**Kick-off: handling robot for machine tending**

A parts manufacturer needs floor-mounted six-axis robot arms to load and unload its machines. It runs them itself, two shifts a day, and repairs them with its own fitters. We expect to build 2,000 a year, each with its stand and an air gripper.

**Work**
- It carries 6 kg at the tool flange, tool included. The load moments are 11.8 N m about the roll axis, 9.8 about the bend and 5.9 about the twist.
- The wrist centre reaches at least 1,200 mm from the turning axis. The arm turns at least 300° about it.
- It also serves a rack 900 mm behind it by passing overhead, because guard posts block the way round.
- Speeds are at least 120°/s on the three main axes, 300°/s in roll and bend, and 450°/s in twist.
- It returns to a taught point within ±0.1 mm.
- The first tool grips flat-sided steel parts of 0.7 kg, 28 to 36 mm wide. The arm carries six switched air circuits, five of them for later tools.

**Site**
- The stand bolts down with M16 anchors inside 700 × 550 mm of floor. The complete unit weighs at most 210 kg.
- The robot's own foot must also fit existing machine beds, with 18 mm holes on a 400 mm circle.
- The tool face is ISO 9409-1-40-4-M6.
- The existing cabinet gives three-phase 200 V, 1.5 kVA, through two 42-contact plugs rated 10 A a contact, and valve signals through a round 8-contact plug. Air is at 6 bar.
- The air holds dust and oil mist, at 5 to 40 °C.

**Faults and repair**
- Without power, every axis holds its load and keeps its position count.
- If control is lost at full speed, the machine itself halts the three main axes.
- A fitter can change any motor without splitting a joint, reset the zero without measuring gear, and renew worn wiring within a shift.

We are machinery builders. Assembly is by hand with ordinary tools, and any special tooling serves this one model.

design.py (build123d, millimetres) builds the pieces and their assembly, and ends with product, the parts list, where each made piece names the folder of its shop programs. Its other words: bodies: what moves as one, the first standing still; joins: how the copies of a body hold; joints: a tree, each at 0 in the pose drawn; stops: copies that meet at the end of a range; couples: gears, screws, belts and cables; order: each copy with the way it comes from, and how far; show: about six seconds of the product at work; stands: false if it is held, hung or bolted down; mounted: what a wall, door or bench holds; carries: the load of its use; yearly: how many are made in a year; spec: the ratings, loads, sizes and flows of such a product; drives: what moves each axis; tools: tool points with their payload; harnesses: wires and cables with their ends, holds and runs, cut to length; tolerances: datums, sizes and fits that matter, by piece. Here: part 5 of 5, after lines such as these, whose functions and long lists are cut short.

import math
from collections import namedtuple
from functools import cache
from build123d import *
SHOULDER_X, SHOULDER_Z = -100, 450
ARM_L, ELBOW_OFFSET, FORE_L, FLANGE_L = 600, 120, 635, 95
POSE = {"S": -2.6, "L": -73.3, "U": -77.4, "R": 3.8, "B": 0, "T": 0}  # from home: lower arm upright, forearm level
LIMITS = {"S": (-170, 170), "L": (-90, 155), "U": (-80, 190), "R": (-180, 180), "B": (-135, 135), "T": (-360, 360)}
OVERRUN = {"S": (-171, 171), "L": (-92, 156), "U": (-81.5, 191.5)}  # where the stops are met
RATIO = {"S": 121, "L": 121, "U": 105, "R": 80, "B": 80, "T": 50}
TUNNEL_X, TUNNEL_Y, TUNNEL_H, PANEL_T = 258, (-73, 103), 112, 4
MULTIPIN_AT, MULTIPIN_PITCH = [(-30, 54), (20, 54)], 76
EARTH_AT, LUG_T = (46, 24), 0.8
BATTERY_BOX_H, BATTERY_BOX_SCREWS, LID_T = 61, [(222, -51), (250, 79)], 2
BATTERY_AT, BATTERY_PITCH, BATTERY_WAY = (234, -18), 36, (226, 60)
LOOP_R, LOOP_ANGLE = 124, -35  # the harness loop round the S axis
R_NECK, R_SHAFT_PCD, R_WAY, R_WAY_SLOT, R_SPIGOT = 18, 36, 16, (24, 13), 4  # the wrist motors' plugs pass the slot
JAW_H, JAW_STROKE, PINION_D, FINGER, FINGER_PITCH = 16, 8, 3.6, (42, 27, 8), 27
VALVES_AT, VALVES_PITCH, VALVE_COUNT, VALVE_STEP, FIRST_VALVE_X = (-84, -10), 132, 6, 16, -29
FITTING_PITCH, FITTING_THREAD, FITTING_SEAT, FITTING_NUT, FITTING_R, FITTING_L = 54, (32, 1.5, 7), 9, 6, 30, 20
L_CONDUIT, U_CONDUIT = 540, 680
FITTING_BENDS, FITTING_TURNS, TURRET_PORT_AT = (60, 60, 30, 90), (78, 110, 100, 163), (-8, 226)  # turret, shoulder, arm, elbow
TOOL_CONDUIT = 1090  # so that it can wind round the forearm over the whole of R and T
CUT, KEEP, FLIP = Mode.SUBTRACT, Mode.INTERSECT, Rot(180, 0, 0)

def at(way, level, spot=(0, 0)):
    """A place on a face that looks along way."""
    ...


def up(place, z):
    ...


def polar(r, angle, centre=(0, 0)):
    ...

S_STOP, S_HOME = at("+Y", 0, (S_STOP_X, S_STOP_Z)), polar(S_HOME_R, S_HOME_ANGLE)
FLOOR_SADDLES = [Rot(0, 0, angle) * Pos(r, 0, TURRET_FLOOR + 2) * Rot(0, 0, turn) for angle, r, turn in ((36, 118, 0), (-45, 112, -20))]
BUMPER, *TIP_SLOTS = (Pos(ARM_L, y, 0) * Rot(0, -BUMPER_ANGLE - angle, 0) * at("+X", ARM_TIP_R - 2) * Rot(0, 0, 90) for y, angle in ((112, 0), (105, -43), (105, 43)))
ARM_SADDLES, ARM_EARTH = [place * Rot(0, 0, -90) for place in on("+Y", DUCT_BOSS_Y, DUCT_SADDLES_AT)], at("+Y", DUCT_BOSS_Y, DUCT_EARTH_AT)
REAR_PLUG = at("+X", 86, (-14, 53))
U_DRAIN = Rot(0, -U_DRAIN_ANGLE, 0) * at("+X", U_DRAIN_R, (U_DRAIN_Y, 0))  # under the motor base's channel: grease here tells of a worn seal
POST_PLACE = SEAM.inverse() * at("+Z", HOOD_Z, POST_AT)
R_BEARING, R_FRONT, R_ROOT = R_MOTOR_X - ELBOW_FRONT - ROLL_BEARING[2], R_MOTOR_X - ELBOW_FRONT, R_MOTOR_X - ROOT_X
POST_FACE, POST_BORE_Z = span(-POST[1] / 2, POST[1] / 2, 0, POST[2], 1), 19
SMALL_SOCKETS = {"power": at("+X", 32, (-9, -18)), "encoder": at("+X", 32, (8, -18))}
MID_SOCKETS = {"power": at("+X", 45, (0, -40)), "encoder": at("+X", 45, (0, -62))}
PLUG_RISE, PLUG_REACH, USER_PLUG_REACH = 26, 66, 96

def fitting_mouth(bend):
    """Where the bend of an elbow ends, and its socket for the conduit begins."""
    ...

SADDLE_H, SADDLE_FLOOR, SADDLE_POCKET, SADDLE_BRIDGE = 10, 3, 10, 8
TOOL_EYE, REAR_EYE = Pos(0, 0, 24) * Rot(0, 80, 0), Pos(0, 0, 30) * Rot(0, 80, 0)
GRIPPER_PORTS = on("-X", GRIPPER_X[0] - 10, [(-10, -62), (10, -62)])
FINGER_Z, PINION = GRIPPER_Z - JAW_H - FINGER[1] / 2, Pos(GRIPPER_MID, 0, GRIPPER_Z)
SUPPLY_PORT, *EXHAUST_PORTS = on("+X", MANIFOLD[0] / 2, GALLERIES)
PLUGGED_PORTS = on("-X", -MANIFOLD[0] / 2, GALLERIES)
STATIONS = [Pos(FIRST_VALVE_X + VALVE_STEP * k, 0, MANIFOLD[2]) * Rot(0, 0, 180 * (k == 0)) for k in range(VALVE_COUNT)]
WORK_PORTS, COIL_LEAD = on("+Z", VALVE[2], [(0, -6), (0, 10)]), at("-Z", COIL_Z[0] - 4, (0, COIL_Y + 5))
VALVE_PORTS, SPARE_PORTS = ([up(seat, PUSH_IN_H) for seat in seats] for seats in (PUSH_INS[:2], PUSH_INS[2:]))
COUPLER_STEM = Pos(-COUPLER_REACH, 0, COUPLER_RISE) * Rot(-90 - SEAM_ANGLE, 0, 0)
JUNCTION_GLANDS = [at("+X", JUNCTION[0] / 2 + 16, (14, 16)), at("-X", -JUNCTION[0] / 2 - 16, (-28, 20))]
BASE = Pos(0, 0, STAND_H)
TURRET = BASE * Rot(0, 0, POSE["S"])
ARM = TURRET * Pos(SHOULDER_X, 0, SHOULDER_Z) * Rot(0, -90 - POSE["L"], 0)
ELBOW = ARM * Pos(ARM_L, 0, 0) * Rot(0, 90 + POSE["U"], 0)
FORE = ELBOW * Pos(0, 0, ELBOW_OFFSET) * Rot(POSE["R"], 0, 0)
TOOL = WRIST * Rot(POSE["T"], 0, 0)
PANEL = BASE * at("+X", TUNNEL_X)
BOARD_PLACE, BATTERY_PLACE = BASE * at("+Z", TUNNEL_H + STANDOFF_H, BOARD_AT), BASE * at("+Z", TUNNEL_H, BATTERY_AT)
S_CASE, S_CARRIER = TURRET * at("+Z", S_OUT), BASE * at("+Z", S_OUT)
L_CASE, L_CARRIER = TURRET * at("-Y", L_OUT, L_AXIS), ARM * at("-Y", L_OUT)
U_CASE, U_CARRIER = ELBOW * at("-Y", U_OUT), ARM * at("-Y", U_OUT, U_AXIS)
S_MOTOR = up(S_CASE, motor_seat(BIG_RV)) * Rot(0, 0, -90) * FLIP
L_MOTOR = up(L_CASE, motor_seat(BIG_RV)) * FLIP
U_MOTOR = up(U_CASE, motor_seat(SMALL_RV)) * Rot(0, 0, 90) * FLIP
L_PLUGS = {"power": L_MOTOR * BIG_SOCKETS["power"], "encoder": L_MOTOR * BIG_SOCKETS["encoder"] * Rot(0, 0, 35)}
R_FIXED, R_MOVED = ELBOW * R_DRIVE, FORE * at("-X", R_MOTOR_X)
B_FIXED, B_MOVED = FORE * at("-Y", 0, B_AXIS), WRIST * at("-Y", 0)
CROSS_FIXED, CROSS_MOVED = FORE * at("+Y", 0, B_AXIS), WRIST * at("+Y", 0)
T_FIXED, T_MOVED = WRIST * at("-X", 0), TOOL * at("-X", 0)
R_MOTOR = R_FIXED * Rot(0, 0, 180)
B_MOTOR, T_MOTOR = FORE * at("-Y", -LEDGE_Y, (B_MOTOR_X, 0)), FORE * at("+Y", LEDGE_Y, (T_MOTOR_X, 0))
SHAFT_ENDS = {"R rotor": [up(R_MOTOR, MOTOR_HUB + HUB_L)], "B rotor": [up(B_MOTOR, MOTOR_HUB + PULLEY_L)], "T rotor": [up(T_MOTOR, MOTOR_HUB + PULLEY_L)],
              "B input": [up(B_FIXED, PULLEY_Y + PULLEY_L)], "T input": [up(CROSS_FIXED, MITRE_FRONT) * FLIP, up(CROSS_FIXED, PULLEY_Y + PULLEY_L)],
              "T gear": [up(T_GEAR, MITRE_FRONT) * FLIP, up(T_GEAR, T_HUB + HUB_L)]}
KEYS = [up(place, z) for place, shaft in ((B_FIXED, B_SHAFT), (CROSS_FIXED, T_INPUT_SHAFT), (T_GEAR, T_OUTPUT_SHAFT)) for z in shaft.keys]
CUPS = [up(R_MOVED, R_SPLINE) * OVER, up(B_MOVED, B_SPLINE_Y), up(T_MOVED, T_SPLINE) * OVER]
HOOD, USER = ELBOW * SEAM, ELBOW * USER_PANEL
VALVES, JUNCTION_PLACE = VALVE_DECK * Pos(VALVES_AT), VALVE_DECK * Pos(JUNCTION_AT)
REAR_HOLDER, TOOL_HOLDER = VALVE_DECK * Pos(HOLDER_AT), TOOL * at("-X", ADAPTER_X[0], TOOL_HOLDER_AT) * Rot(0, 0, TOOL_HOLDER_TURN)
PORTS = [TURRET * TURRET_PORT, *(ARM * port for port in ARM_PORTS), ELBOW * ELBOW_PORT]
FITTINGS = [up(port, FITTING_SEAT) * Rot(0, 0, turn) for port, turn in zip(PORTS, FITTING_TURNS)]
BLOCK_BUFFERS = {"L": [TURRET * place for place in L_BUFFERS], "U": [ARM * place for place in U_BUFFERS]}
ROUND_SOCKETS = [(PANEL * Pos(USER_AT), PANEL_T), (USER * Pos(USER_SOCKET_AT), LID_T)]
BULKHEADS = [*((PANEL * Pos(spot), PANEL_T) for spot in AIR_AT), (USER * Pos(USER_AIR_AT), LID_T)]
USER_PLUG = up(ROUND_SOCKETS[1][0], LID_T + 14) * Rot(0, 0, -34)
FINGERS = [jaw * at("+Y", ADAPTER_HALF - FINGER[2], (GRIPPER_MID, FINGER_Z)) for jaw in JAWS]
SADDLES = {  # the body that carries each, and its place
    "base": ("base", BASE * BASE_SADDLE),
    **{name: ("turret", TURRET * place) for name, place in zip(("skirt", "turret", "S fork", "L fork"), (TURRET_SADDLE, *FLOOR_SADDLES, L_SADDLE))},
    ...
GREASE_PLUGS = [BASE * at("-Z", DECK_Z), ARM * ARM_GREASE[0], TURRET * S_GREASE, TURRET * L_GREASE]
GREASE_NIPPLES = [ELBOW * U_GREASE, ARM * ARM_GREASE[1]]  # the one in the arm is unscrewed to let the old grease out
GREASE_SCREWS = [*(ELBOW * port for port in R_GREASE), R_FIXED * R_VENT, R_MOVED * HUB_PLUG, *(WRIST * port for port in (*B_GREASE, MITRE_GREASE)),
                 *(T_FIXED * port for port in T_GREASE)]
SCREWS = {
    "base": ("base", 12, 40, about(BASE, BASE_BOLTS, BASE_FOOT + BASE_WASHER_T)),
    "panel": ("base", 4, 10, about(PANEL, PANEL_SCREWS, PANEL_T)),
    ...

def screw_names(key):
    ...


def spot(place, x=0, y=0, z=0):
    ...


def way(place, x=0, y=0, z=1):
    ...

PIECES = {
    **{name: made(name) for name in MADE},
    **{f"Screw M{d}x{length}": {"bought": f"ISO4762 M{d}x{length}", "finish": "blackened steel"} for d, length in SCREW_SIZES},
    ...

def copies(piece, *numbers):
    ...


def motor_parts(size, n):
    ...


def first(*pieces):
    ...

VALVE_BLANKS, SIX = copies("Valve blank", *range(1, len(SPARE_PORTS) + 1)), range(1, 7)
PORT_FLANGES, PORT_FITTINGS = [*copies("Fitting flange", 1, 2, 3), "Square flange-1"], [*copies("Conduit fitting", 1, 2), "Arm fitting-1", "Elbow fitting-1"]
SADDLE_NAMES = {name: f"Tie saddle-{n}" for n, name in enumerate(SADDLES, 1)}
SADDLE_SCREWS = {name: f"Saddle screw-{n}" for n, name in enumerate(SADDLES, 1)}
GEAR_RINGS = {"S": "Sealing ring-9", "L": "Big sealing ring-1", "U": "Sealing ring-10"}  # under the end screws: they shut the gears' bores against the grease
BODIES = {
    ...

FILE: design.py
    "elbow": [*first("Elbow housing", "Elbow cover", "U motor cover", "Hole plug", "Drain plug", "U reducer case", "U motor base", "U bore O-ring", "U base O-ring", "User plate",
                     "User plug", "Square flange", "R gear case", "Small motor", "Circular spline", "Roll bearing outer ring", "R retainer", "Valve plate",
                     "Air coupler", "Junction box", "Rear conduit holder", "Conduit post", "Support bearing outer ring"), "Mid motor-2", "Mid seal-2", "Round socket-2", "Socket nut-2",
              "Air bulkhead-3", "Bulkhead nut-3", "Elbow fitting-1", "Grease nipple-1", "U dog-1", *copies("Small grease plug", 1, 2, 3), *copies("Sealing ring", 5, 6, 7, 8),
              *copies("Silencer", 1, 2), *copies("Port plug", 1, 2, 3), "Valve island-1", *VALVE_BLANKS],
    "forearm": [*first("Forearm", "R shaft", "R hub", "Flexspline", "Roll bearing inner ring", "B sleeve", "T sleeve", "Wrist shim", "B bearing cap", "B belt", "T belt",
                       "Friction shim", "Cup washer", "Near bearing inner ring", "Far bearing inner ring", "Support bearing inner ring"), "Circular spline-2", "Small grease plug-4",
                *copies("Side cover", 1, 2), *copies("Motor plate", 1, 2), *copies("Small motor", 2, 3), *copies("Shaft bearing outer ring", 1, 2, 3)],
    "wrist": [*first("Wrist body", "Wrist nose", "Nose ring", "T cartridge", "T circular spline", "Flange seal", "Near bearing outer ring", "Far bearing outer ring",
                     "Pilot bearing outer ring", "Flange bearing outer ring"), "Flexspline-2", "Friction shim-2", "Cup washer-2", *copies("Shaft bearing outer ring", 4, 5),
              *copies("Small grease plug", 5, 6, 7, 8, 9)],
    "tool": [*first("Tool flange", "T collar", "T flexspline", "Flange bearing inner ring", "Flange dowel", "Gripper adapter", "Gripper body", "Tool conduit holder"),
             "Friction shim-3", "Cup washer-3", *copies("Collar dowel", 1, 2, 3)],
    "far jaw": first("Far jaw", "Finger"),
    "near jaw": ["Near jaw-1", "Finger-2"],
    "pinion": first("Gripper pinion"),
    "S rotor": first("Mid rotor", "S input gear"),
    "L rotor": first("Big rotor", "L input gear"),
    "U rotor": ["Mid rotor-2", "U input gear-1"],
    "R rotor": first("Small rotor", "Wave generator", "Shaft washer"),
    "B rotor": ["Small rotor-2", "Pulley-1", "Shaft washer-2"],
    "T rotor": ["Small rotor-3", "Pulley-3", "Shaft washer-3"],
    "B input": [*first("B shaft", "Pilot bearing inner ring", "Shaft bearing inner ring"), "Wave generator-2", "Pulley-2", "Shaft washer-4", *copies("Key", 1, 2)],
    "T input": [*first("T input shaft", "Mitre gear"), "Pulley-4", *copies("Shaft washer", 5, 6), *copies("Key", 3, 4), *copies("Shaft bearing inner ring", 2, 3)],
    "T gear": [*first("T output shaft", "T wave generator"), "Mitre gear-2", *copies("Shaft washer", 7, 8), *copies("Key", 5, 6), *copies("Shaft bearing inner ring", 4, 5)],
}
MOTORS = {"S": ("Mid", 1, "turret"), "L": ("Big", 1, "turret"), "U": ("Mid", 2, "elbow"), "R": ("Small", 1, "elbow"), "B": ("Small", 2, "forearm"), "T": ("Small", 3, "forearm")}
for size, n, carrier in MOTORS.values():
    BODIES[carrier] += [f"{size} brake-{n}", f"{size} encoder-{n}"]
for key, (carrier, *_) in SCREWS.items():
    BODIES[carrier] += screw_names(key)
for key, (carrier, _) in SADDLES.items():
    BODIES[carrier] += [SADDLE_NAMES[key], SADDLE_SCREWS[key]]
for n, carrier in enumerate((body for body, ends in SHAFT_ENDS.items() for _ in ends), 1):
    BODIES[carrier].append(f"Shaft screw-{n}")
for key, seal in GEAR_RINGS.items():
    BODIES[f"{key} rotor"].append(seal)


def hinge(name, parent, child, place):
    limits = {"range": [round(limit - POSE[name], 1) for limit in LIMITS[name]]} if name in LIMITS else {}
    return {"name": name, "type": "hinge", "on": parent, "moves": child, "at": spot(place), "axis": way(place), **limits}


# The ranges are the controller's, and the brakes hold the pose. Just beyond them S, L and U meet their buffered stops.
# On this pedestal the controller also keeps L under 140 over the rails and the battery box.
JOINTS = [
    hinge("S", "base", "turret", S_CARRIER),
    hinge("L", "turret", "lower arm", L_CASE),
    hinge("U", "lower arm", "elbow", U_CARRIER * FLIP),
    hinge("R", "elbow", "forearm", up(R_FIXED, R_FRONT) * FLIP),
    hinge("B", "forearm", "wrist", CROSS_FIXED),
    hinge("T", "wrist", "tool", up(T_FIXED, FLANGE_L) * FLIP),
    *(hinge(name, parent, name, place) for name, parent, place in (
        ("S rotor", "turret", S_MOTOR * FLIP), ("L rotor", "turret", L_MOTOR * FLIP), ("U rotor", "elbow", U_MOTOR), ("R rotor", "elbow", R_MOTOR * FLIP),
        ("B input", "forearm", B_FIXED * FLIP), ("B rotor", "forearm", B_MOTOR * FLIP),
        ("T gear", "wrist", T_FIXED * FLIP), ("T input", "wrist", CROSS_FIXED), ("T rotor", "forearm", T_MOTOR), ("pinion", "tool", TOOL * PINION * FLIP))),
    *({"name": name, "type": "slide", "on": "tool", "moves": body, "at": spot(finger), "axis": way(finger, z=-1), "range": [0, JAW_STROKE]}
      for name, body, finger in zip(("grip", "second jaw"), ("far jaw", "near jaw"), FINGERS)),
]
STOPS = [
    *({"joint": joint, "at": round(angle - POSE[joint], 1), "between": [link, stop]}
      for joint, link, stops in (("S", "Turret-1", copies("S slider", 1, 1)), ("L", "Lower arm-1", copies("L buffer", 1, 2)), ("U", "U dog-1", copies("U buffer", 1, 2)))
      for angle, stop in zip(OVERRUN[joint], stops)),
    *({"joint": joint, "at": end, "between": [jaw, "Gripper body-1"]} for joint, jaw in zip(("grip", "second jaw"), first("Far jaw", "Near jaw")) for end in (0, JAW_STROKE)),
]
COUPLES = [
    {"follows": "S rotor", "drive": "S", "ratio": -RATIO["S"], "between": ["S input gear-1", "Main reducer carrier-1"], "unit": True},
    {"follows": "L rotor", "drive": "L", "ratio": RATIO["L"], "between": ["L input gear-1", "Main reducer carrier-2"], "unit": True},
    {"follows": "U rotor", "drive": "U", "ratio": -RATIO["U"], "between": ["U input gear-1", "U reducer carrier-1"], "unit": True},
    {"follows": "R rotor", "drive": "R", "ratio": -RATIO["R"], "between": ["Wave generator-1", "Flexspline-1"], "unit": True},
    {"follows": "B input", "drive": "B", "ratio": -RATIO["B"], "between": ["Wave generator-2", "Flexspline-2"], "unit": True},
    {"follows": "B rotor", "drive": "B input", "between": ["Pulley-1", "Pulley-2"], "belt": "B belt-1"},
    {"follows": "T gear", "drive": "T", "ratio": -RATIO["T"], "between": ["T wave generator-1", "T flexspline-1"], "unit": True},
    {"follows": "T input", "drive": "T gear", "ratio": 1, "between": ["Mitre gear-1", "Mitre gear-2"]},
    {"follows": "T rotor", "drive": "T input", "between": ["Pulley-3", "Pulley-4"], "belt": "T belt-1"},
    {"follows": "pinion", "drive": "grip", "ratio": 360 / (math.pi * PINION_D), "between": first("Gripper pinion", "Far jaw"), "unit": True},
    {"follows": "second jaw", "drive": "pinion", "ratio": math.pi * PINION_D / 360, "between": first("Near jaw", "Gripper pinion"), "unit": True},
]
# Rated torque is the motor's through the ratio, at 80 % on the main axes and about 70 to 75 % in the wrist; the peak is three times that,
# or the reducer's limit. At full speed the main motors make 2800 to 3200 rpm, and the wrist motors 4200 to 4500.
# The fingers close from 40 to 24 with 70 N each. At a friction of 0.17 they hold 24 N, three times the weight of a flat-sided steel part of 0.8 kg.
DRIVES = [
    *({"joint": joint, "by": motor_parts(*MOTORS[joint][:2])[:2], "rated": rated, "peak": peak, "speed": speed, "brake": True, **({"with": "B"} if joint == "T" else {})}
      for joint, rated, peak, speed in (("S", 155, 460, 140), ("L", 365, 1020, 160), ("U", 134, 400, 170), ("R", 19, 43, 335), ("B", 18, 43, 335), ("T", 11, 33, 500))),
    {"joint": "grip", "by": first("Gripper body", "Far jaw"), "rated": 140, "peak": 140, "speed": 100},
]


def put(names, place=None, travel=60, z=1):
    """A step of the order: the copies come in along the z axis of a place."""
    names = [names] if isinstance(names, str) else names
    return {"put": names, **({"from": way(place, z=z), "travel": travel} if place else {})}


def screw_in(key):
    _, _, length, places = SCREWS[key]
    return put(screw_names(key), places[0], length + 2)


def from_the_side(names, places, centre, travel, together=1):
    """Steps for copies that come in under an overhang, toward the axis of centre."""
    def outward(place):
        here = (centre.inverse() * place).position
        return [round(80 * c, 3) for c in way(centre, math.copysign(1, here.X), math.copysign(1, here.Y), 0)]

    return [{"put": names[k:k + together], "path": [[round(travel * c, 3) for c in way(places[k])], outward(places[k])]} for k in range(0, len(names), together)]


def group(name, *steps):
    return {"group": name, "steps": list(steps)}


def rings(bearing, n=1):
    return [f"{bearing} bearing outer ring-{n}", f"{bearing} bearing inner ring-{n}"]


def key_in(n):
    return put(f"Key-{n}", KEYS[n - 1] * Rot(-90, 0, 0), 4)


def shaft_end(body, end, washer):
    return [put(f"{piece}-{washer}", SHAFT_ENDS[body][end - 1], 10) for piece in ("Shaft washer", "Shaft screw")]


def cup_on(n, cup, key):
    """A flexspline between its shim and its washer."""
    return *(put(name, CUPS[n - 1]) for name in (f"Friction shim-{n}", cup, f"Cup washer-{n}")), screw_in(key)


def belt_on(axis, n, place, driven_end, driven_washer):
    """The belt slides on to the motor's pulley, and the other pulley slides into the belt."""
    return (put(f"Pulley-{2 * n - 1}", place), *shaft_end(f"{axis} rotor", 1, n + 1), put(f"{axis} belt-1", place, 20),
            put(f"Pulley-{2 * n}", place), *shaft_end(f"{axis} input", driven_end, driven_washer))


def motor_base_in(axis, n, motor, *on_the_bench):
    """The sealed base of a mid motor goes in through the reducer's bore, and stays there when the motor is changed."""
    return (group(f"{axis} motor base", put(f"{axis} motor base-1"), put(f"Mid seal-{n}", motor), put(f"{axis} base O-ring-1", motor, z=-1), *on_the_bench),
            put(f"@{axis} motor base", motor, 200), put(copies("Sealing ring", *range(4 * n - 3, 4 * n + 1)), motor), screw_in(f"{axis} motor base"))


def geared_motor(axis, size, n, motor):
    return group(f"{axis} motor", put(motor_parts(size, n)), put(f"{axis} input gear-1", motor), put(GEAR_RINGS[axis], motor), screw_in(f"{axis} gear"))


def saddles_on(*names):
    return [put(piece[name], SADDLES[name][1], travel) for name in names for piece, travel in ((SADDLE_NAMES, 25), (SADDLE_SCREWS, 20))]


def fitting_on(n, key):
    return put(PORT_FLANGES[n - 1], PORTS[n - 1], 20), screw_in(key), put(PORT_FITTINGS[n - 1], PORTS[n - 1], 10)


def buffers_on(axis):
    return [step for n, place in enumerate(BLOCK_BUFFERS[axis], 1) for step in (put(f"{axis} buffer-{n}", place), put(screw_names(f"{axis} buffer {n}"), place))]


def small_plugs_in(*numbers):
    return [put(f"Small grease plug-{n}", GREASE_SCREWS[n - 1], 10) for n in numbers]


def belt_motor(axis, n, motor):
    """A small motor with its plate."""
    return (group(f"{axis} motor", put(motor_parts("Small", n)), put(f"Motor plate-{n - 1}", motor), screw_in(f"{axis} motor")),
            put(f"@{axis} motor", motor, 130), screw_in(f"{axis} plate"))


def by_the_cheek(names, *moves):
    """A step for copies that come into the turret by the L motor's opening."""
    return {"put": names, "path": [spot(Rot(0, 0, POSE["S"]), *move) for move in (*moves, (SHOULDER_X, 0, 0), (0, 0, 150), (0, -200, 0))]}


ORDER = [
    group("robot",
          put("Turret-1"),
          *(by_the_cheek([piece[name]], (0, 0, 90), (-saddle.position.X, -saddle.position.Y, 0))
            for name, saddle in zip(("turret", "S fork"), FLOOR_SADDLES) for piece in (SADDLE_NAMES, SADDLE_SCREWS)),
          # The S motor is screwed to its base on the bench. In service a ratchet and a long bit reach its screws by the cable window,
          # and it comes out there, with the L motor left in place.
          *motor_base_in("S", 1, S_MOTOR, geared_motor("S", "Mid", 1, S_MOTOR), put("@S motor", S_CASE, 90), screw_in("S motor")),
          group("S reducer", put(first("Main reducer case", "Main reducer carrier")), put("Main bore O-ring-1", S_CASE)),
          put("@S reducer", S_MOTOR, 110), screw_in("S case"),
          put("Main O-ring-1", S_MOTOR),
          *saddles_on("L fork", "skirt"),
          group("base", put("Base-1"), *saddles_on("base"),
                put("S slider-1", BASE), put(copies("Buffer", 1, 2), BASE), put("Buffer pin-1", S_STOP, 140), put("Set screw-1", BASE),
                put(copies("Standoff", 1, 2, 3, 4), BASE), put("Battery board-1", BASE), screw_in("board")),
          put("@base", BASE, 150, -1), screw_in("S output"), put("Grease plug-1", BASE, z=-1),
          put("Big seal-1", L_MOTOR, 80),
          group("L reducer", put(["Main reducer case-2", "Main reducer carrier-2"]), put("Main bore O-ring-2", L_CASE)),
          put("@L reducer", L_MOTOR, 90), screw_in("L case"), put("Main O-ring-2", L_MOTOR),
          geared_motor("L", "Big", 1, L_MOTOR), put("@L motor", L_CASE, 280), screw_in("L motor"),
          *buffers_on("L"),
          group("cable cover", put("Cable cover-1"), *fitting_on(1, "turret fitting")),
          put("@cable cover", L_MOTOR), screw_in("cable cover"), put("Stop block-1", L_MOTOR), screw_in("stop block"),
          put(copies("Eye bolt", 1, 2), TURRET), screw_in("switch seat"), screw_in("skirt"), screw_in("cheek"),
          group("lower arm", put("Lower arm-1"), *fitting_on(2, "shoulder fitting"),
                *fitting_on(3, "arm fitting"), put("Bumper-1", ARM * BUMPER), screw_in("bumper"),
                *saddles_on("low duct", "high duct"), screw_in("arm earth"), *buffers_on("U")),
          put("@lower arm", L_MOTOR), put(copies("L washer", *SIX), L_MOTOR), screw_in("L output"),
          group("elbow",
                put("Elbow housing-1"),
                *motor_base_in("U", 2, U_MOTOR),
                group("U reducer", put(first("U reducer case", "U reducer carrier")), put("U bore O-ring-1", U_CASE)),
                put("@U reducer", U_MOTOR, 90), screw_in("U case"), put("U O-ring-1", U_MOTOR), put("U dog-1", U_MOTOR), screw_in("U dog"), screw_in("rim"),
                *fitting_on(4, "elbow fitting"), put("Hole plug-1", ELBOW * REAR_PLUG), put("Drain plug-1", ELBOW * U_DRAIN),
                {"put": [SADDLE_NAMES["elbow"]], "path": [spot(Rot(*ELBOW.orientation), *move) for move in ((0, 0, 15), (80, 0, 0), (0, 0, 110))]},
                put(SADDLE_SCREWS["elbow"], ELBOW, 20), *saddles_on("flank", "shelf"),
                geared_motor("U", "Mid", 2, U_MOTOR), put("@U motor", U_CASE, 260), screw_in("U motor"),
                put("Circular spline-1", R_FIXED, 130), put("R gear case-1", R_FIXED, 130), screw_in("R spline"),
                group("R shaft", put("R shaft-1"), put(rings("Support"), R_FIXED, z=-1), *saddles_on("drum", "lead-in")),
                put("@R shaft", R_FIXED, 130), put(rings("Roll"), R_FIXED), put("R retainer-1", R_FIXED), screw_in("R retainer"),
                put("R hub-1", R_FIXED), screw_in("R hub"),
                *cup_on(1, "Flexspline-1", "R cup"),  # from behind, through the motor's seat
                group("R motor", put(motor_parts("Small", 1)), put("Wave generator-1", R_FIXED), *shaft_end("R rotor", 1, 1)),
                put("@R motor", R_FIXED, 160, -1), screw_in("R motor"), *small_plugs_in(1, 2, 3, 4)),

          put("@elbow", U_CASE, 40), put(copies("U washer", *SIX), L_MOTOR), screw_in("U output"),
          *(put(f"Grease plug-{n}", GREASE_PLUGS[n - 1], 20) for n in (2, 3, 4)), *(put(f"Grease nipple-{n}", place, 20) for n, place in enumerate(GREASE_NIPPLES, 1)),
          group("forearm",
                put("Forearm-1"), *saddles_on("neck"),
                group("wrist",
                      put("Wrist body-1"), put(rings("Near"), B_MOVED), put(rings("Far"), CROSS_MOVED), put(rings("Pilot"), B_MOVED),
                      group("T cartridge", put("T cartridge-1"), put(rings("Shaft", 4), T_FIXED, z=-1), put("T output shaft-1", T_FIXED), put(rings("Shaft", 5), T_FIXED),
                            key_in(5), put("Mitre gear-2", T_FIXED, z=-1), *shaft_end("T gear", 1, 7),
                            key_in(6), put("T wave generator-1", T_FIXED), *shaft_end("T gear", 2, 8)),
                      put("@T cartridge", T_FIXED, 70), put("T circular spline-1", T_FIXED), screw_in("T spline"),
                      group("nose", put("Wrist nose-1"), put(rings("Flange"), T_FIXED, z=-1), put("Nose ring-1", T_FIXED, z=-1), screw_in("nose ring"),
                            put("Flange seal-1", T_FIXED),
                            group("flange", put("Tool flange-1"), put(copies("Collar dowel", 1, 2, 3), T_FIXED, z=-1), put("Flange dowel-1", T_FIXED)),
                            put("@flange", T_FIXED), put("T collar-1", T_FIXED, z=-1),
                            *cup_on(3, "T flexspline-1", "T cup")),
                      put("@nose", T_FIXED), screw_in("nose"), *small_plugs_in(5, 6, 7, 8, 9)),
                put("@wrist", T_FIXED, 120),
                put("B sleeve-1", B_FIXED), screw_in("B sleeve"), *cup_on(2, "Flexspline-2", "B cup"), put("Circular spline-2", B_FIXED),
                group("B shaft", put("B shaft-1"), key_in(1), put("Wave generator-2", B_FIXED)),
                put("@B shaft", B_FIXED), put(rings("Shaft", 1), B_FIXED), put("B bearing cap-1", B_FIXED), screw_in("B cap"), key_in(2),
                group("T sleeve", put("T sleeve-1"), put(rings("Shaft", 2), CROSS_FIXED, z=-1), put("T input shaft-1", CROSS_FIXED, 70), put(rings("Shaft", 3), CROSS_FIXED),
                      key_in(3), put("Mitre gear-1", CROSS_FIXED, z=-1), *shaft_end("T input", 1, 5), key_in(4)),
                put("Wrist shim-1", CROSS_FIXED), put("@T sleeve", CROSS_FIXED, 70), screw_in("T sleeve")),
          put("@forearm", R_FIXED, 30), *from_the_side(screw_names("forearm"), SCREWS["forearm"][3], R_MOVED, 37, 2),
          put("Battery-1", BASE), screw_in("battery"),
          *belt_motor("B", 2, B_MOTOR), *belt_motor("T", 3, T_MOTOR),
          *belt_on("B", 1, B_FIXED, 1, 4), *belt_on("T", 2, CROSS_FIXED, 2, 6),
          put("Motor cover-1", L_CASE, 130), screw_in("motor cover"),
          *(put(f"Motor plug-{k + 1}", plug, 12) for k, plug in enumerate(L_PLUGS.values())),
          group("user plate", put("User plate-1"), put(["Round socket-2", "Air bulkhead-3"], USER), put(["Socket nut-2", "Bulkhead nut-3"], USER, z=-1)),
          put("@user plate", USER), screw_in("user plate"),
          group("panel", put("Connector plate-1"), put([*copies("Multipin socket", 1, 2), "Round socket-1", *copies("Air bulkhead", 1, 2)], PANEL), screw_in("multipins"),
                put(["Socket nut-1", *copies("Bulkhead nut", 1, 2)], PANEL, z=-1), screw_in("earth")),
          put("@panel", PANEL), screw_in("panel"), put(first("Socket cap", "Union blank"), PANEL),
          put("Battery box-1", BASE, 80), put("Battery lid-1", BASE), screw_in("battery box"),
          put("Access plate-1", L_CASE), screw_in("access plate"), put("Vent plate-1", L_MOTOR), screw_in("vent plate"),
          put("Duct cover-1", L_MOTOR), screw_in("duct cover"),
          put("Side cover-1", B_FIXED), screw_in("near cover"), put("Side cover-2", CROSS_FIXED, 30), screw_in("far cover"),
          put("U motor cover-1", U_CASE, 40), screw_in("U motor cover"), put("Elbow cover-1", HOOD, 80), screw_in("elbow cover")),
    put("Near rail-1"), put(first("Front beam", "Cross beam"), at("+Y", 0)), put("Far rail-1", at("+Y", 0)), put(first("Near top plate", "Far top plate"), BASE),
    put(copies("Stand leg", 1, 2, 3, 4), BASE, z=-1), put(copies("Stand foot", 1, 2, 3, 4), BASE, z=-1), put(copies("Jack bolt", 1, 2, 3, 4), BASE),
    put(copies("Base dowel", 1, 2), BASE),
    put("@robot", BASE, 100), *from_the_side(copies("Base washer", 1, 2, 3, 4), SCREWS["base"][3], BASE, 10), *from_the_side(screw_names("base"), SCREWS["base"][3], BASE, 45),
    group("gripper", put(first("Gripper body", "Gripper pinion", "Far jaw", "Near jaw")), put("Gripper adapter-1", TOOL), screw_in("gripper"),
          put("Finger-1", FINGERS[0]), screw_in("far finger"), put("Finger-2", FINGERS[1]), screw_in("near finger")),
    put("@gripper", T_MOVED), screw_in("adapter"), put("Tool conduit holder-1", T_MOVED),
    put("Conduit post-1", ELBOW), screw_in("post"),
    group("valve plate", put("Valve plate-1"), put("Junction box-1", HOOD), screw_in("junction box")),
    put("@valve plate", HOOD), screw_in("valve plate"), put("Rear conduit holder-1", HOOD),
    put("Valve island-1", HOOD), screw_in("valves"), put(VALVE_BLANKS, HOOD), put(copies("Port plug", 1, 2, 3), VALVES * PLUGGED_PORTS[0], 10),
    put(copies("Silencer", 1, 2), VALVES * SUPPLY_PORT), put("Air coupler-1", VALVES * SUPPLY_PORT), put("User plug-1", USER),
]

# The cabinet is left out; its two cables end at the base's multipin sockets. It supplies:
#   200 V three-phase from one amplifier an axis: S and U 3.3 A (10 A peak), L 7.1 A (21 A), R, B and T 0.9 A (2.8 A), by the power socket
#   24 V for the brakes, 0.3 to 0.5 A each, from the brake relays, by the power socket; the two-channel stop circuit opens them and the motor contactor
#   5 V for the encoders, 0.15 A each, and a serial pair an axis to the servo board, by the signal socket
#   24 V for the six valves, 0.05 A each, from its outputs, by the round socket, the user plug and the junction box
# Fuses and breakers are in the cabinet. The peaks last about 0.2 s; each L phase takes two 10 A contacts of the power socket and a 28 A contact at the motor.
# The battery gives the encoders 3.6 V, under 1 mA; the board's diodes bar charging, and its resistor holds a short to 36 mA.
# Air at 6 bar runs from the base to the valves, and from the first valve to the gripper; the spare ports are blanked.
# Each encoder has a screened cable of two twisted pairs and a plug of its own; the screen has a pin at both ends.
def end(copy, by, place, **more):
    return {"on": copy, "by": by, "at": spot(place), "out": way(place), "row": way(place, 1, 0, 0), **more}


def hold(place, **how):
    return {**how, "at": spot(place), "along": way(place)}


def heading(frame, origin, direction):
    return frame * Plane(origin, z_dir=direction).location


def through(frame, *points):
    return [spot(frame, *p) for p in points]


def covered(cover, *via, **more):
    return {"via": list(via), "cover": cover, **more}


def plug_tail(plug, reach):
    return plug * at("+X", reach, (0, PLUG_RISE))


def saddle_tie(name, bundle):
    body, place = SADDLES[name]
    when = {} if body in ("base", "turret") or name in WRIST_BUNDLES else {"after": f"@{body}"}
    aside = SADDLE_BRIDGE if name in ON_BRIDGE else 0
    return hold(place * at("+Y", 0, (aside, SADDLE_H + bundle / 2)), tie=SADDLE_NAMES[name], **when)


def small_motor_ends(n, axis, motor, **when):
    return {f"{axis} {name}": end(f"Small motor-{n}", by, motor * SMALL_SOCKETS[socket], keyed="marked with its axis, and cut to reach no other", **when)
            for name, socket, by in (("motor", "power", "Micro-Fit 2x3"), ("encoder", "encoder", "Micro-Fit 2x4"))}


AXIS_WIRES = {"S": (20, 3.3, 0.4), "L": (16, 7.1, 0.5), "U": (20, 3.3, 0.4), "R": (24, 0.9, 0.3), "B": (24, 0.9, 0.3), "T": (24, 0.9, 0.3)}  # gauge, motor amps, brake amps
VALVE_WIRES = [("Valve 0V", "blue", 0.3), *((f"Valve {k + 1}", colour, 0.05) for k, colour in enumerate(("white", "brown", "green", "yellow", "grey", "pink")))]
VALVE_CORES = [[net, str(n), str(n), colour, load] for n, (net, colour, load) in enumerate(VALVE_WIRES, 1)]


MOTOR_PINS, ENCODER_CORES = 6, [("5V", "red", 0.15), ("0V", "black", 0.15), ("data+", "yellow", 0.02), ("data-", "grey", 0.02), ("screen", "screen", 0)]
WRIST_AXES, WRIST_BACKUP = ("B", "T"), ("wrist signal", 10)


# A port is a plug and the number of its pins that come before those of the axis.
def base_ports(axis):
    k = list(AXIS_WIRES).index(axis)
    return ("power", MOTOR_PINS * k), ("signal", len(ENCODER_CORES) * k)


def wrist_ports(axis):
    k = WRIST_AXES.index(axis)
    return ("wrist power", MOTOR_PINS * k), ("wrist signal", len(ENCODER_CORES) * k)


def motor_ports(axis):
    return (f"{axis} motor", 0), (f"{axis} encoder", 0)


def arm_ports(axis):
    return wrist_ports(axis) if axis in WRIST_AXES else motor_ports(axis)


def contact(port, n):
    return f"{port[0]}.{port[1] + n}"


def motor_wires(axis, source, sink):
    (gauge, amps, brake), start, finish = AXIS_WIRES[axis], source(axis)[0], sink(axis)[0]
    feeds, size = ((start, ("power", 36)), 18) if axis == "L" else ((start,), gauge)  # the L motor's contacts are crimped on both wires
    phases = [[f"{axis} {net}", contact(feed, n), contact(finish, n), f"AWG{size} PTFE flex 600 V {colour}", amps / len(feeds)]
              for n, (net, colour) in enumerate((("U", "red"), ("V", "white"), ("W", "black")), 1) for feed in feeds]
    rest = [("PE", gauge, "green-yellow", 0), ("brake+", 24, "brown", brake), ("brake-", 24, "blue", brake)]
    return phases + [[f"{axis} {net}", contact(start, n), contact(finish, n), f"AWG{size} PTFE flex {colour}", load] for n, (net, size, colour, load) in enumerate(rest, 4)]


def encoder_cable(axis, source, sink):
    (start, a), (finish, b) = source(axis)[1], sink(axis)[1]
    return {"kind": "2x2x0.14 screened twisted-pair robot cable", "d": 4.4, "from": start, "to": finish,
            "cores": [[f"{axis} {net}", str(a + n), str(b + n), colour, load] for n, (net, colour, load) in enumerate(ENCODER_CORES, 1)]}


def backup_wires(start, axes, *onward):
    """The battery pair runs from one encoder's plug to the next."""
    chain = [start, *((f"{axis} encoder", 6) for axis in axes), *onward]
    return [[net, contact(a, n), contact(b, n), f"AWG26 PTFE flex {colour}", 0.001] for a, b in zip(chain, chain[1:]) for n, net, colour in ((1, "BAT", "orange"), (2, "0BT", "violet"))]


def arm_wires():
    """Base and lower arm have earth screws; turret, elbow and forearm are earthed through the motors that are bolted to their bare faces."""
    return [["PE", "power.42", "earth.1", "AWG16 PTFE flex green-yellow", 0], ["Arm PE", "power.41", "arm earth.1", "AWG20 PTFE flex green-yellow", 0],
            *(wire for axis in AXIS_WIRES for wire in motor_wires(axis, base_ports, arm_ports)), *backup_wires(("backup", 0), "SLUR", WRIST_BACKUP),
            *([net, f"user in.{n}", f"user out.{n}", f"AWG24 PTFE flex {colour}", load] for n, (net, colour, load) in enumerate(VALVE_WIRES, 1))]


BUNDLES = {"base": 19, "skirt": 19, "turret": 16, "S fork": 7, "L fork": 9, "low duct": 15, "high duct": 15, "elbow": 15, "flank": 12}  # across, at each saddle
WRIST_BUNDLES = {"shelf": 10.6, "drum": 10.6, "lead-in": 10.6, "neck": 10}
ON_BRIDGE = ("S fork", "L fork", "shelf", "drum", "lead-in")  # these lie on the saddle's bridge, beside the screw's pocket
WRIST_PLUGS = {name: (by, ELBOW * at("-X", -4, (y, 94)) * Rot(0, 0, 90)) for name, by, y in (("wrist power", "Micro-Fit 2x6", 66), ("wrist signal", "Micro-Fit 2x7", 50))}  # under the elbow cover
S_LOOP = [(*polar(LOOP_R + 5, LOOP_ANGLE - angle), z) for angle, z in ((35, 38), (70, 35), (108, 35), (128, 54), (135, 86), (128, 118), (108, 135), (70, 137), (35, 136))]
R_LOOP = [(-98 - k, *polar(44, angle, (-5, ELBOW_OFFSET))) for k, angle in enumerate(range(100, 800, 30))]
R_LEAD_IN = [(-128, 20, -29), (-133, 30, -8), (-135, 19, 11), (-143, 4, R_WAY), (-165, -5, R_WAY), (-190, -4, R_WAY)]
L_BOW = [(65, 305, 250), (65, 385, 305), (20, 410, 355), (-35, 380, 400), (-70, 295, 435)]
U_BOW = [(505, 285, 40), (480, 370, 85), (395, 385, 130), (320, 325, 145), (315, 225, 135), (380, 155, 115)]
# The tool conduit sags beside the forearm, rises toward the wrist and arches down into its holder.
TOOL_LOOP = [(-260, 105, 50), (-340, 145, -60), (-420, 225, -90), (-555, 230, -15), (-615, 150, 25), (-665, 100, 60), (-745, 45, 45)]
HARNESSES = [
    # The S loop is formed and tied at both ends while the turret hangs over the open base. The rest is threaded through each link as that goes on.
    {"name": "Arm", "after": SADDLE_SCREWS["skirt"],
     "ends": {
         "signal": end("Connector plate-1", "heavy-duty 42", PANEL * at("-Z", PANEL_T - 18, MULTIPIN_AT[0]), drawn="Multipin socket-1", amps=10, keyed="coding pins"),
         "power": end("Connector plate-1", "heavy-duty 42", PANEL * at("-Z", PANEL_T - 18, MULTIPIN_AT[1]), drawn="Multipin socket-2", amps=10, keyed="coding pins"),
         **{name: end(plate, "M23 8", up(place, thick - 14) * FLIP, drawn=f"Round socket-{n}", fitted_in_place=True)
            for n, name, plate, (place, thick) in zip((1, 2), ("user in", "user out"), first("Connector plate", "User plate"), ROUND_SOCKETS)},
         "air in": end("Air bulkhead-1", "fitting", up(BULKHEADS[0][0], PANEL_T - 12) * FLIP),
         "air out": end("Air bulkhead-3", "fitting", up(BULKHEADS[2][0], LID_T - 12) * FLIP, after="@user plate"),
         "earth": {**end(screw_names("earth")[0], "ring M4", PANEL * at("+X", EARTH_AT[0], (EARTH_AT[1], 0))), "row": way(PANEL, z=-1)},
         "arm earth": {**end(screw_names("arm earth")[0], "ring M4", ARM * ARM_EARTH * at("-X", 0)), "row": way(ARM * ARM_EARTH)},
         "backup": {"board": "Battery board-1", "ref": "J3"},
         **{f"{axis} {name}": end(f"Mid motor-{n}", by, motor * MID_SOCKETS[socket], after=step) for n, axis, motor, step in ((1, "S", S_MOTOR, "@base"), (2, "U", U_MOTOR, "@elbow"))
            for name, socket, by in (("motor", "power", "Mini-Fit 2x3"), ("encoder", "encoder", "Micro-Fit 2x4"))},
         **{name: end("Big motor-1", "M23 8", plug_tail(plug, PLUG_REACH), drawn=f"Motor plug-{n}", fitted_in_place=True, keyed="inserts turned differently")
            for n, name, plug in zip((1, 2), ("L motor", "L encoder"), L_PLUGS.values())},
         **small_motor_ends(1, "R", R_MOTOR, after="@elbow"),
         **{name: end("Elbow housing-1", by, place, mates=f"Wrist lead.{name}", fitted_in_place=True, after="@forearm") for name, (by, place) in WRIST_PLUGS.items()},
     },
     "holds": {
         **{name: saddle_tie(name, bundle) for name, bundle in BUNDLES.items()},
         "tunnel": hold(heading(BASE, (140, 45, 56), (0.7, 1, 0.1))),
         "way": hold(heading(TURRET, (124, 2, 168), (-0.1, 1, 0.9))),
         **{f"fitting {n}": hold(up(place * fitting_mouth(bend), FITTING_L / 2), by=name, after=step) for n, name, place, bend, step
            in zip((1, 2, 3, 4), PORT_FITTINGS, FITTINGS, FITTING_BENDS, ("@cable cover", "@lower arm", "@lower arm", "@elbow"))},
         "R fork": hold(heading(ELBOW, (-48, -104, 112), (1, 0, 0.25))),
         "U fork": hold(heading(ELBOW, (4, -56, 106), (0, 1, -0.6))),
     },
     "runs": [
         # The tails lie in a bow, which lets the connector plate be drawn back and opened.
         covered("sleeve", "signal", 175, "tunnel"), covered("sleeve", "power", 150, "tunnel"), ["user in", 150, "tunnel"], ["air in", 150, "tunnel"],
         ["earth", 180, "tunnel"],
         ["backup", 195, *through(BASE, (229, 46, 150), (*BATTERY_WAY, 125), (*BATTERY_WAY, 100), (195, 66, 72)), "tunnel"],
         covered("braid", "tunnel", 130, "base"),
         covered("braid", "base", 620, *through(BASE, *S_LOOP), "skirt"),
         covered("braid", "skirt", 93, *through(TURRET, (120, -28, 140)), "way"), covered("braid", "way", 82, "turret"),
         covered("ties", "way", 215, *through(TURRET, (118, 22, 215), (105, -10, 240), (95, -45, 205)), "S fork"), ["S fork", 110, "S motor"], ["S fork", 120, "S encoder"],
         covered("sleeve", "turret", 330, *through(TURRET, (65, 80, 250), (75, 10, 350), (62, -32, 405)), "L fork"),
         covered("sleeve", "L fork", 160, *through(TURRET, (-40, -58, 378), (-25, -100, 362)), "L motor"),
         covered("sleeve", "L fork", 180, *through(TURRET, (-34, -58, 384)), "L encoder"),
         covered("ties", "turret", 250, *through(TURRET, (55, 112, 216), (2, 160, 226), (-8, 205, 226)), "fitting 1"),
         covered("conduit 25", "fitting 1", L_CONDUIT, *through(TURRET, *L_BOW), "fitting 2"),
         covered("ties", "fitting 2", 135, *through(ARM, (80, 202, 5), (115, 200, 5)), "low duct", 190, "high duct", 107, *through(ARM, (410, 202, 16)), "fitting 3"),
         ["low duct", 145, "arm earth"],
         covered("conduit 25", "fitting 3", U_CONDUIT, *through(ARM, *U_BOW), "fitting 4"),
         covered("ties", "fitting 4", 120, *through(ELBOW, (-137, 95, 91)), "elbow", 120, *through(ELBOW, (-86, 0, 78)), "flank"),
         ["flank", 142, "user out"], ["flank", 95, "air out"],
         covered("ties", "flank", 74, "R fork"), ["R fork", 75, "R motor"], ["R fork", 75, "R encoder"],
         ["R fork", 74, "U fork"], ["U fork", 70, "U motor"], ["U fork", 58, "U encoder"],
         ["elbow", 100, "wrist power"], ["elbow", 100, "wrist signal"],
     ],
     "wires": arm_wires(),
     "cables": [*(encoder_cable(axis, base_ports, arm_ports) for axis in AXIS_WIRES), {"kind": "PU hose 6x4", "d": 6, "from": "air in", "to": "air out"}]},
    # The B and T wires part from the loom at two plugs in the elbow, so that their coil is renewed by itself. It makes about two turns round the R shaft.
    {"name": "Wrist lead", "after": "@forearm",
     "ends": {**{name: end("Elbow housing-1", by, place * FLIP, mates=f"Arm.{name}") for name, (by, place) in WRIST_PLUGS.items()},
              **small_motor_ends(2, "B", B_MOTOR, after="@B motor"), **small_motor_ends(3, "T", T_MOTOR)},
     "holds": {**{name: saddle_tie(name, bundle) for name, bundle in WRIST_BUNDLES.items()}, "fork": hold(heading(ELBOW, (18, 66, 151), (-1, 0.15, 0.15)))},
     "runs": [
         ["wrist power", 102, *through(ELBOW, (46, 66, 122)), "fork"], ["wrist signal", 108, *through(ELBOW, (47, 56, 122)), "fork"],
         covered("sleeve", "fork", 142, *through(ELBOW, (-55, 76, 156)), "shelf"),
         covered("sleeve", "shelf", 625, *through(ELBOW, *R_LOOP), "drum"),
         covered("sleeve", "drum", 74, "lead-in", 280, *through(FORE, *R_LEAD_IN), "neck"),
         covered("sleeve", "neck", 55, "B motor"), covered("sleeve", "neck", 50, "B encoder"),
         *(covered("sleeve", "neck", 162, *through(FORE, (-370, 22, 20 * side), (-408, 28, 28.5 * side), (-434, 26, 19 * side)), name) for name, side in (("T motor", 1), ("T encoder", -1))),
     ],
     "wires": [*(wire for axis in WRIST_AXES for wire in motor_wires(axis, wrist_ports, motor_ports)), *backup_wires(WRIST_BACKUP, WRIST_AXES)],
     "cables": [encoder_cable(axis, wrist_ports, motor_ports) for axis in WRIST_AXES]},
    {"name": "Battery lead", "after": "Battery-1",
     "ends": {"pack": end("Battery-1", "lead", BATTERY_PLACE * at("+Y", 14.5, (-5, 44))), "board": {"board": "Battery board-1", "ref": "J1"}},
     "runs": [["pack", 40, "board"]],
     "wires": [["PACK", "pack.1", "board.1", "AWG24 red", 0.001], ["0BT", "pack.2", "board.2", "AWG24 black", 0.001]]},
    {"name": "Tool supply",
     "ends": {"plug": end("Round socket-2", "M23 8", plug_tail(USER_PLUG, USER_PLUG_REACH), drawn="User plug-1"),
              "box": end("Junction box-1", "lead", JUNCTION_PLACE * JUNCTION_GLANDS[0]),
              "union": end("Air bulkhead-3", "fitting", up(BULKHEADS[2][0], LID_T + 28)),
              "valves": end("Air coupler-1", "fitting", VALVES * SUPPLY_PORT * up(COUPLER_STEM, -22) * FLIP)},
     "holds": {"meet": hold(heading(ELBOW, (8, -166, 24), (1, 0.5, -0.3))), "part": hold(heading(ELBOW, (70, -108, 8), (0.7, 1, 0))),
               **{f"coil {k + 1}": hold(heading(ELBOW, (94 + 3.5 * k, *polar(48, angle, (-18, 36))), (0, *polar(1, angle + 90)))) for k, angle in enumerate((-85, 50, 185, 320))}},
     "runs": [["plug", 54, "meet"], ["union", 145, *through(ELBOW, (-66, -203, 84), (-30, -188, 56)), "meet"], covered("ties", "meet", 91, "part"),
              ["part", 165, *through(ELBOW, (102, -76, 28), (116, -58, 90)), "valves"],
              ["part", 106, "coil 1"], covered("ties", "coil 1", 96, "coil 2"), ["coil 2", 96, "coil 3"], covered("ties", "coil 3", 96, "coil 4"),
              ["coil 4", 240, *through(ELBOW, (104, 14, 105), (124, 26, 146), (134, 68, 146)), "box"]],
     "cables": [{"kind": "7x0.25 grey control cable", "d": 6.5, "from": "plug", "to": "box", "cores": VALVE_CORES},
                {"kind": "grey PU hose 6x4", "d": 6, "from": "union", "to": "valves"}]},
    {"name": "Valve cable",
     "ends": {"box": end("Junction box-1", "lead", JUNCTION_PLACE * JUNCTION_GLANDS[1]),
              **{f"valve {n}": end("Valve island-1", "lead", VALVES * station * COIL_LEAD) for n, station in zip(SIX, STATIONS)}},
     "holds": {"leads": hold(heading(VALVES, (72, -18, 48), (0, 1, 0.4))), "last lead": hold(heading(VALVES, (4, 39, 32), (-1, 0, -0.2)))},
     "runs": [*([f"valve {n}", 60 + 15 * (VALVE_COUNT - n), *through(VALVES, (station.position.X + 8, -52, 36), (64, -40, 38)), "leads"] for n, station in zip(SIX[1:], STATIONS[1:])),
              covered("ties", "leads", 125, *through(VALVES, (72, 18, 54), (50, 39, 44)), "last lead"), ["valve 1", 50, "last lead"], ["last lead", 70, *through(VALVES, (-18, 42, 28), (-18, 62, 18)), "box"]],
     "cables": [{"kind": "2x0.14 grey control cable", "d": 2.6, "from": "box", "to": f"valve {n}",
                 "cores": [["Valve 0V", str(2 * n - 1), "1", "blue", load], [net, str(2 * n), "2", "brown", load]]} for n, (net, _, load) in zip(SIX, VALVE_WIRES[1:])]},
    {"name": "Gripper hoses",
     "ends": {**{f"valve {n}": end("Valve island-1", "fitting", VALVES * port) for n, port in enumerate(VALVE_PORTS, 1)},
              **{f"port {n}": end("Gripper body-1", "fitting", TOOL * port) for n, port in enumerate(GRIPPER_PORTS, 1)}},
     "holds": {"rear": hold(REAR_HOLDER * REAR_EYE, by="Rear conduit holder-1"),
               # The post's bore only guides the conduit, which the holder behind it grips
               "post": hold(HOOD * POST_PLACE * at("-X", 0, (0, POST_BORE_Z)), by="Conduit post-1"),
               "tool": hold(TOOL_HOLDER * TOOL_EYE, by="Tool conduit holder-1")},
     "runs": [*([f"valve {n}", 195, *through(VALVES, (-22, 20, 130 - 10 * n), (-8, 62, 92), (-8, 66, 45)), "rear"] for n in (1, 2)),
              covered("conduit 16", "rear", 97, "post", TOOL_CONDUIT, *through(FORE, *TOOL_LOOP), "tool"),
              ["tool", 88, "port 1"], ["tool", 88, "port 2"]],
     "cables": [{"kind": "blue PU hose 4x2.5", "d": 4, "from": f"valve {n}", "to": f"port {n}"} for n in (1, 2)]},
]

product = {
    "name": "Six-axis handling robot, 6 kg, on its pedestal",
    "yearly": 2000,
    "pieces": PIECES,
    "bodies": BODIES,
    "joins": [
        *([beam, rail, "weld"] for beam in first("Front beam", "Cross beam") for rail in first("Near rail", "Far rail")),  # MAG fillet welds
        *([f"{side} top plate-1", f"{side} rail-1", "weld"] for side in ("Near", "Far")),
        *([f"Stand leg-{n}", other, "weld"] for n in (1, 2, 3, 4) for other in (f"Stand foot-{n}", "Near rail-1" if n % 2 else "Far rail-1")),
        ["Mid seal-1", "S motor base-1", "press"], ["Mid seal-2", "U motor base-1", "press"], ["Big seal-1", "Turret-1", "press"],
        ["Flange seal-1", "Wrist nose-1", "press"], ["Hole plug-1", "Elbow housing-1", "press"],
        # The dowels are a light drive fit, m6 in H7
        *([pin, "Tool flange-1", "press"] for pin in ("Flange dowel-1", *copies("Collar dowel", 1, 2, 3))), *([pin, "Far top plate-1", "press"] for pin in copies("Base dowel", 1, 2)),
        # The blanks of the spare ports are gripped by the toothed collets of the push-in fittings
        ["Union blank-1", "Air bulkhead-2", "press"], *([blank, "Valve island-1", "press"] for blank in VALVE_BLANKS),
    ],
    # The dowel holes are reamed through both pieces, bolted together, before the pins are driven in.
    "tolerances": {"together": [["Base", "Far top plate"], ["T collar", "Tool flange"]]},
    "joints": JOINTS,
    "stops": STOPS,
    "couples": COUPLES,
    "drives": DRIVES,
    "tools": [{"on": "Tool flange-1", "at": spot(T_MOVED, z=FLANGE_L), "payload_kg": 6}],
    "carries": [{"on": ["Tool flange-1"], "newtons": 59}],
    "harnesses": HARNESSES,
    "order": ORDER,
    # The jack bolts bear on the floor to level it, and the site's four M16 anchors then clamp them; the anchors are left out
    "mounted": copies("Stand foot", 1, 2, 3, 4),
    "stands": False,
    "show": [
        {"move": {"L": 70, "U": 70, "B": -20}, "seconds": 1.2},
        {"move": {"S": 60, "L": 115, "U": 80, "R": -4, "B": 40, "T": 0}, "seconds": 1.1},
        {"move": {"grip": JAW_STROKE}, "seconds": 0.3},
        {"move": {"S": 0, "L": 75, "U": 90, "R": 60, "B": -30, "T": -60}, "seconds": 1.1},
        {"move": {"S": -70, "L": 120, "U": 85, "R": -4, "B": 40, "T": 45}, "seconds": 1.2},
        {"move": {"grip": 0}, "seconds": 0.3},
        {"move": {"S": 0, "L": 0, "U": 0, "R": 0, "B": 0, "T": 0}, "seconds": 1.5},
    ],
    "spec": {
        "grams": 187000,  # 130 kg of robot; pedestal and tooling 57 kg by estimate
        "mates": [["Tool flange-1", "PCD 40"]],
        "volts": 200, "watts": 1500,
        "loads": [{"joint": joint, "newton_metres": moment} for joint, moment in (("R", 11.8), ("B", 9.8), ("T", 5.9))],
        "flows": [{"of": "air", "bar": 6, "bore": 2.5, "in": spot(BULKHEADS[0][0], z=PANEL_T + 26), "out": spot(TOOL * GRIPPER_PORTS[0], z=-5)}],
    },
}
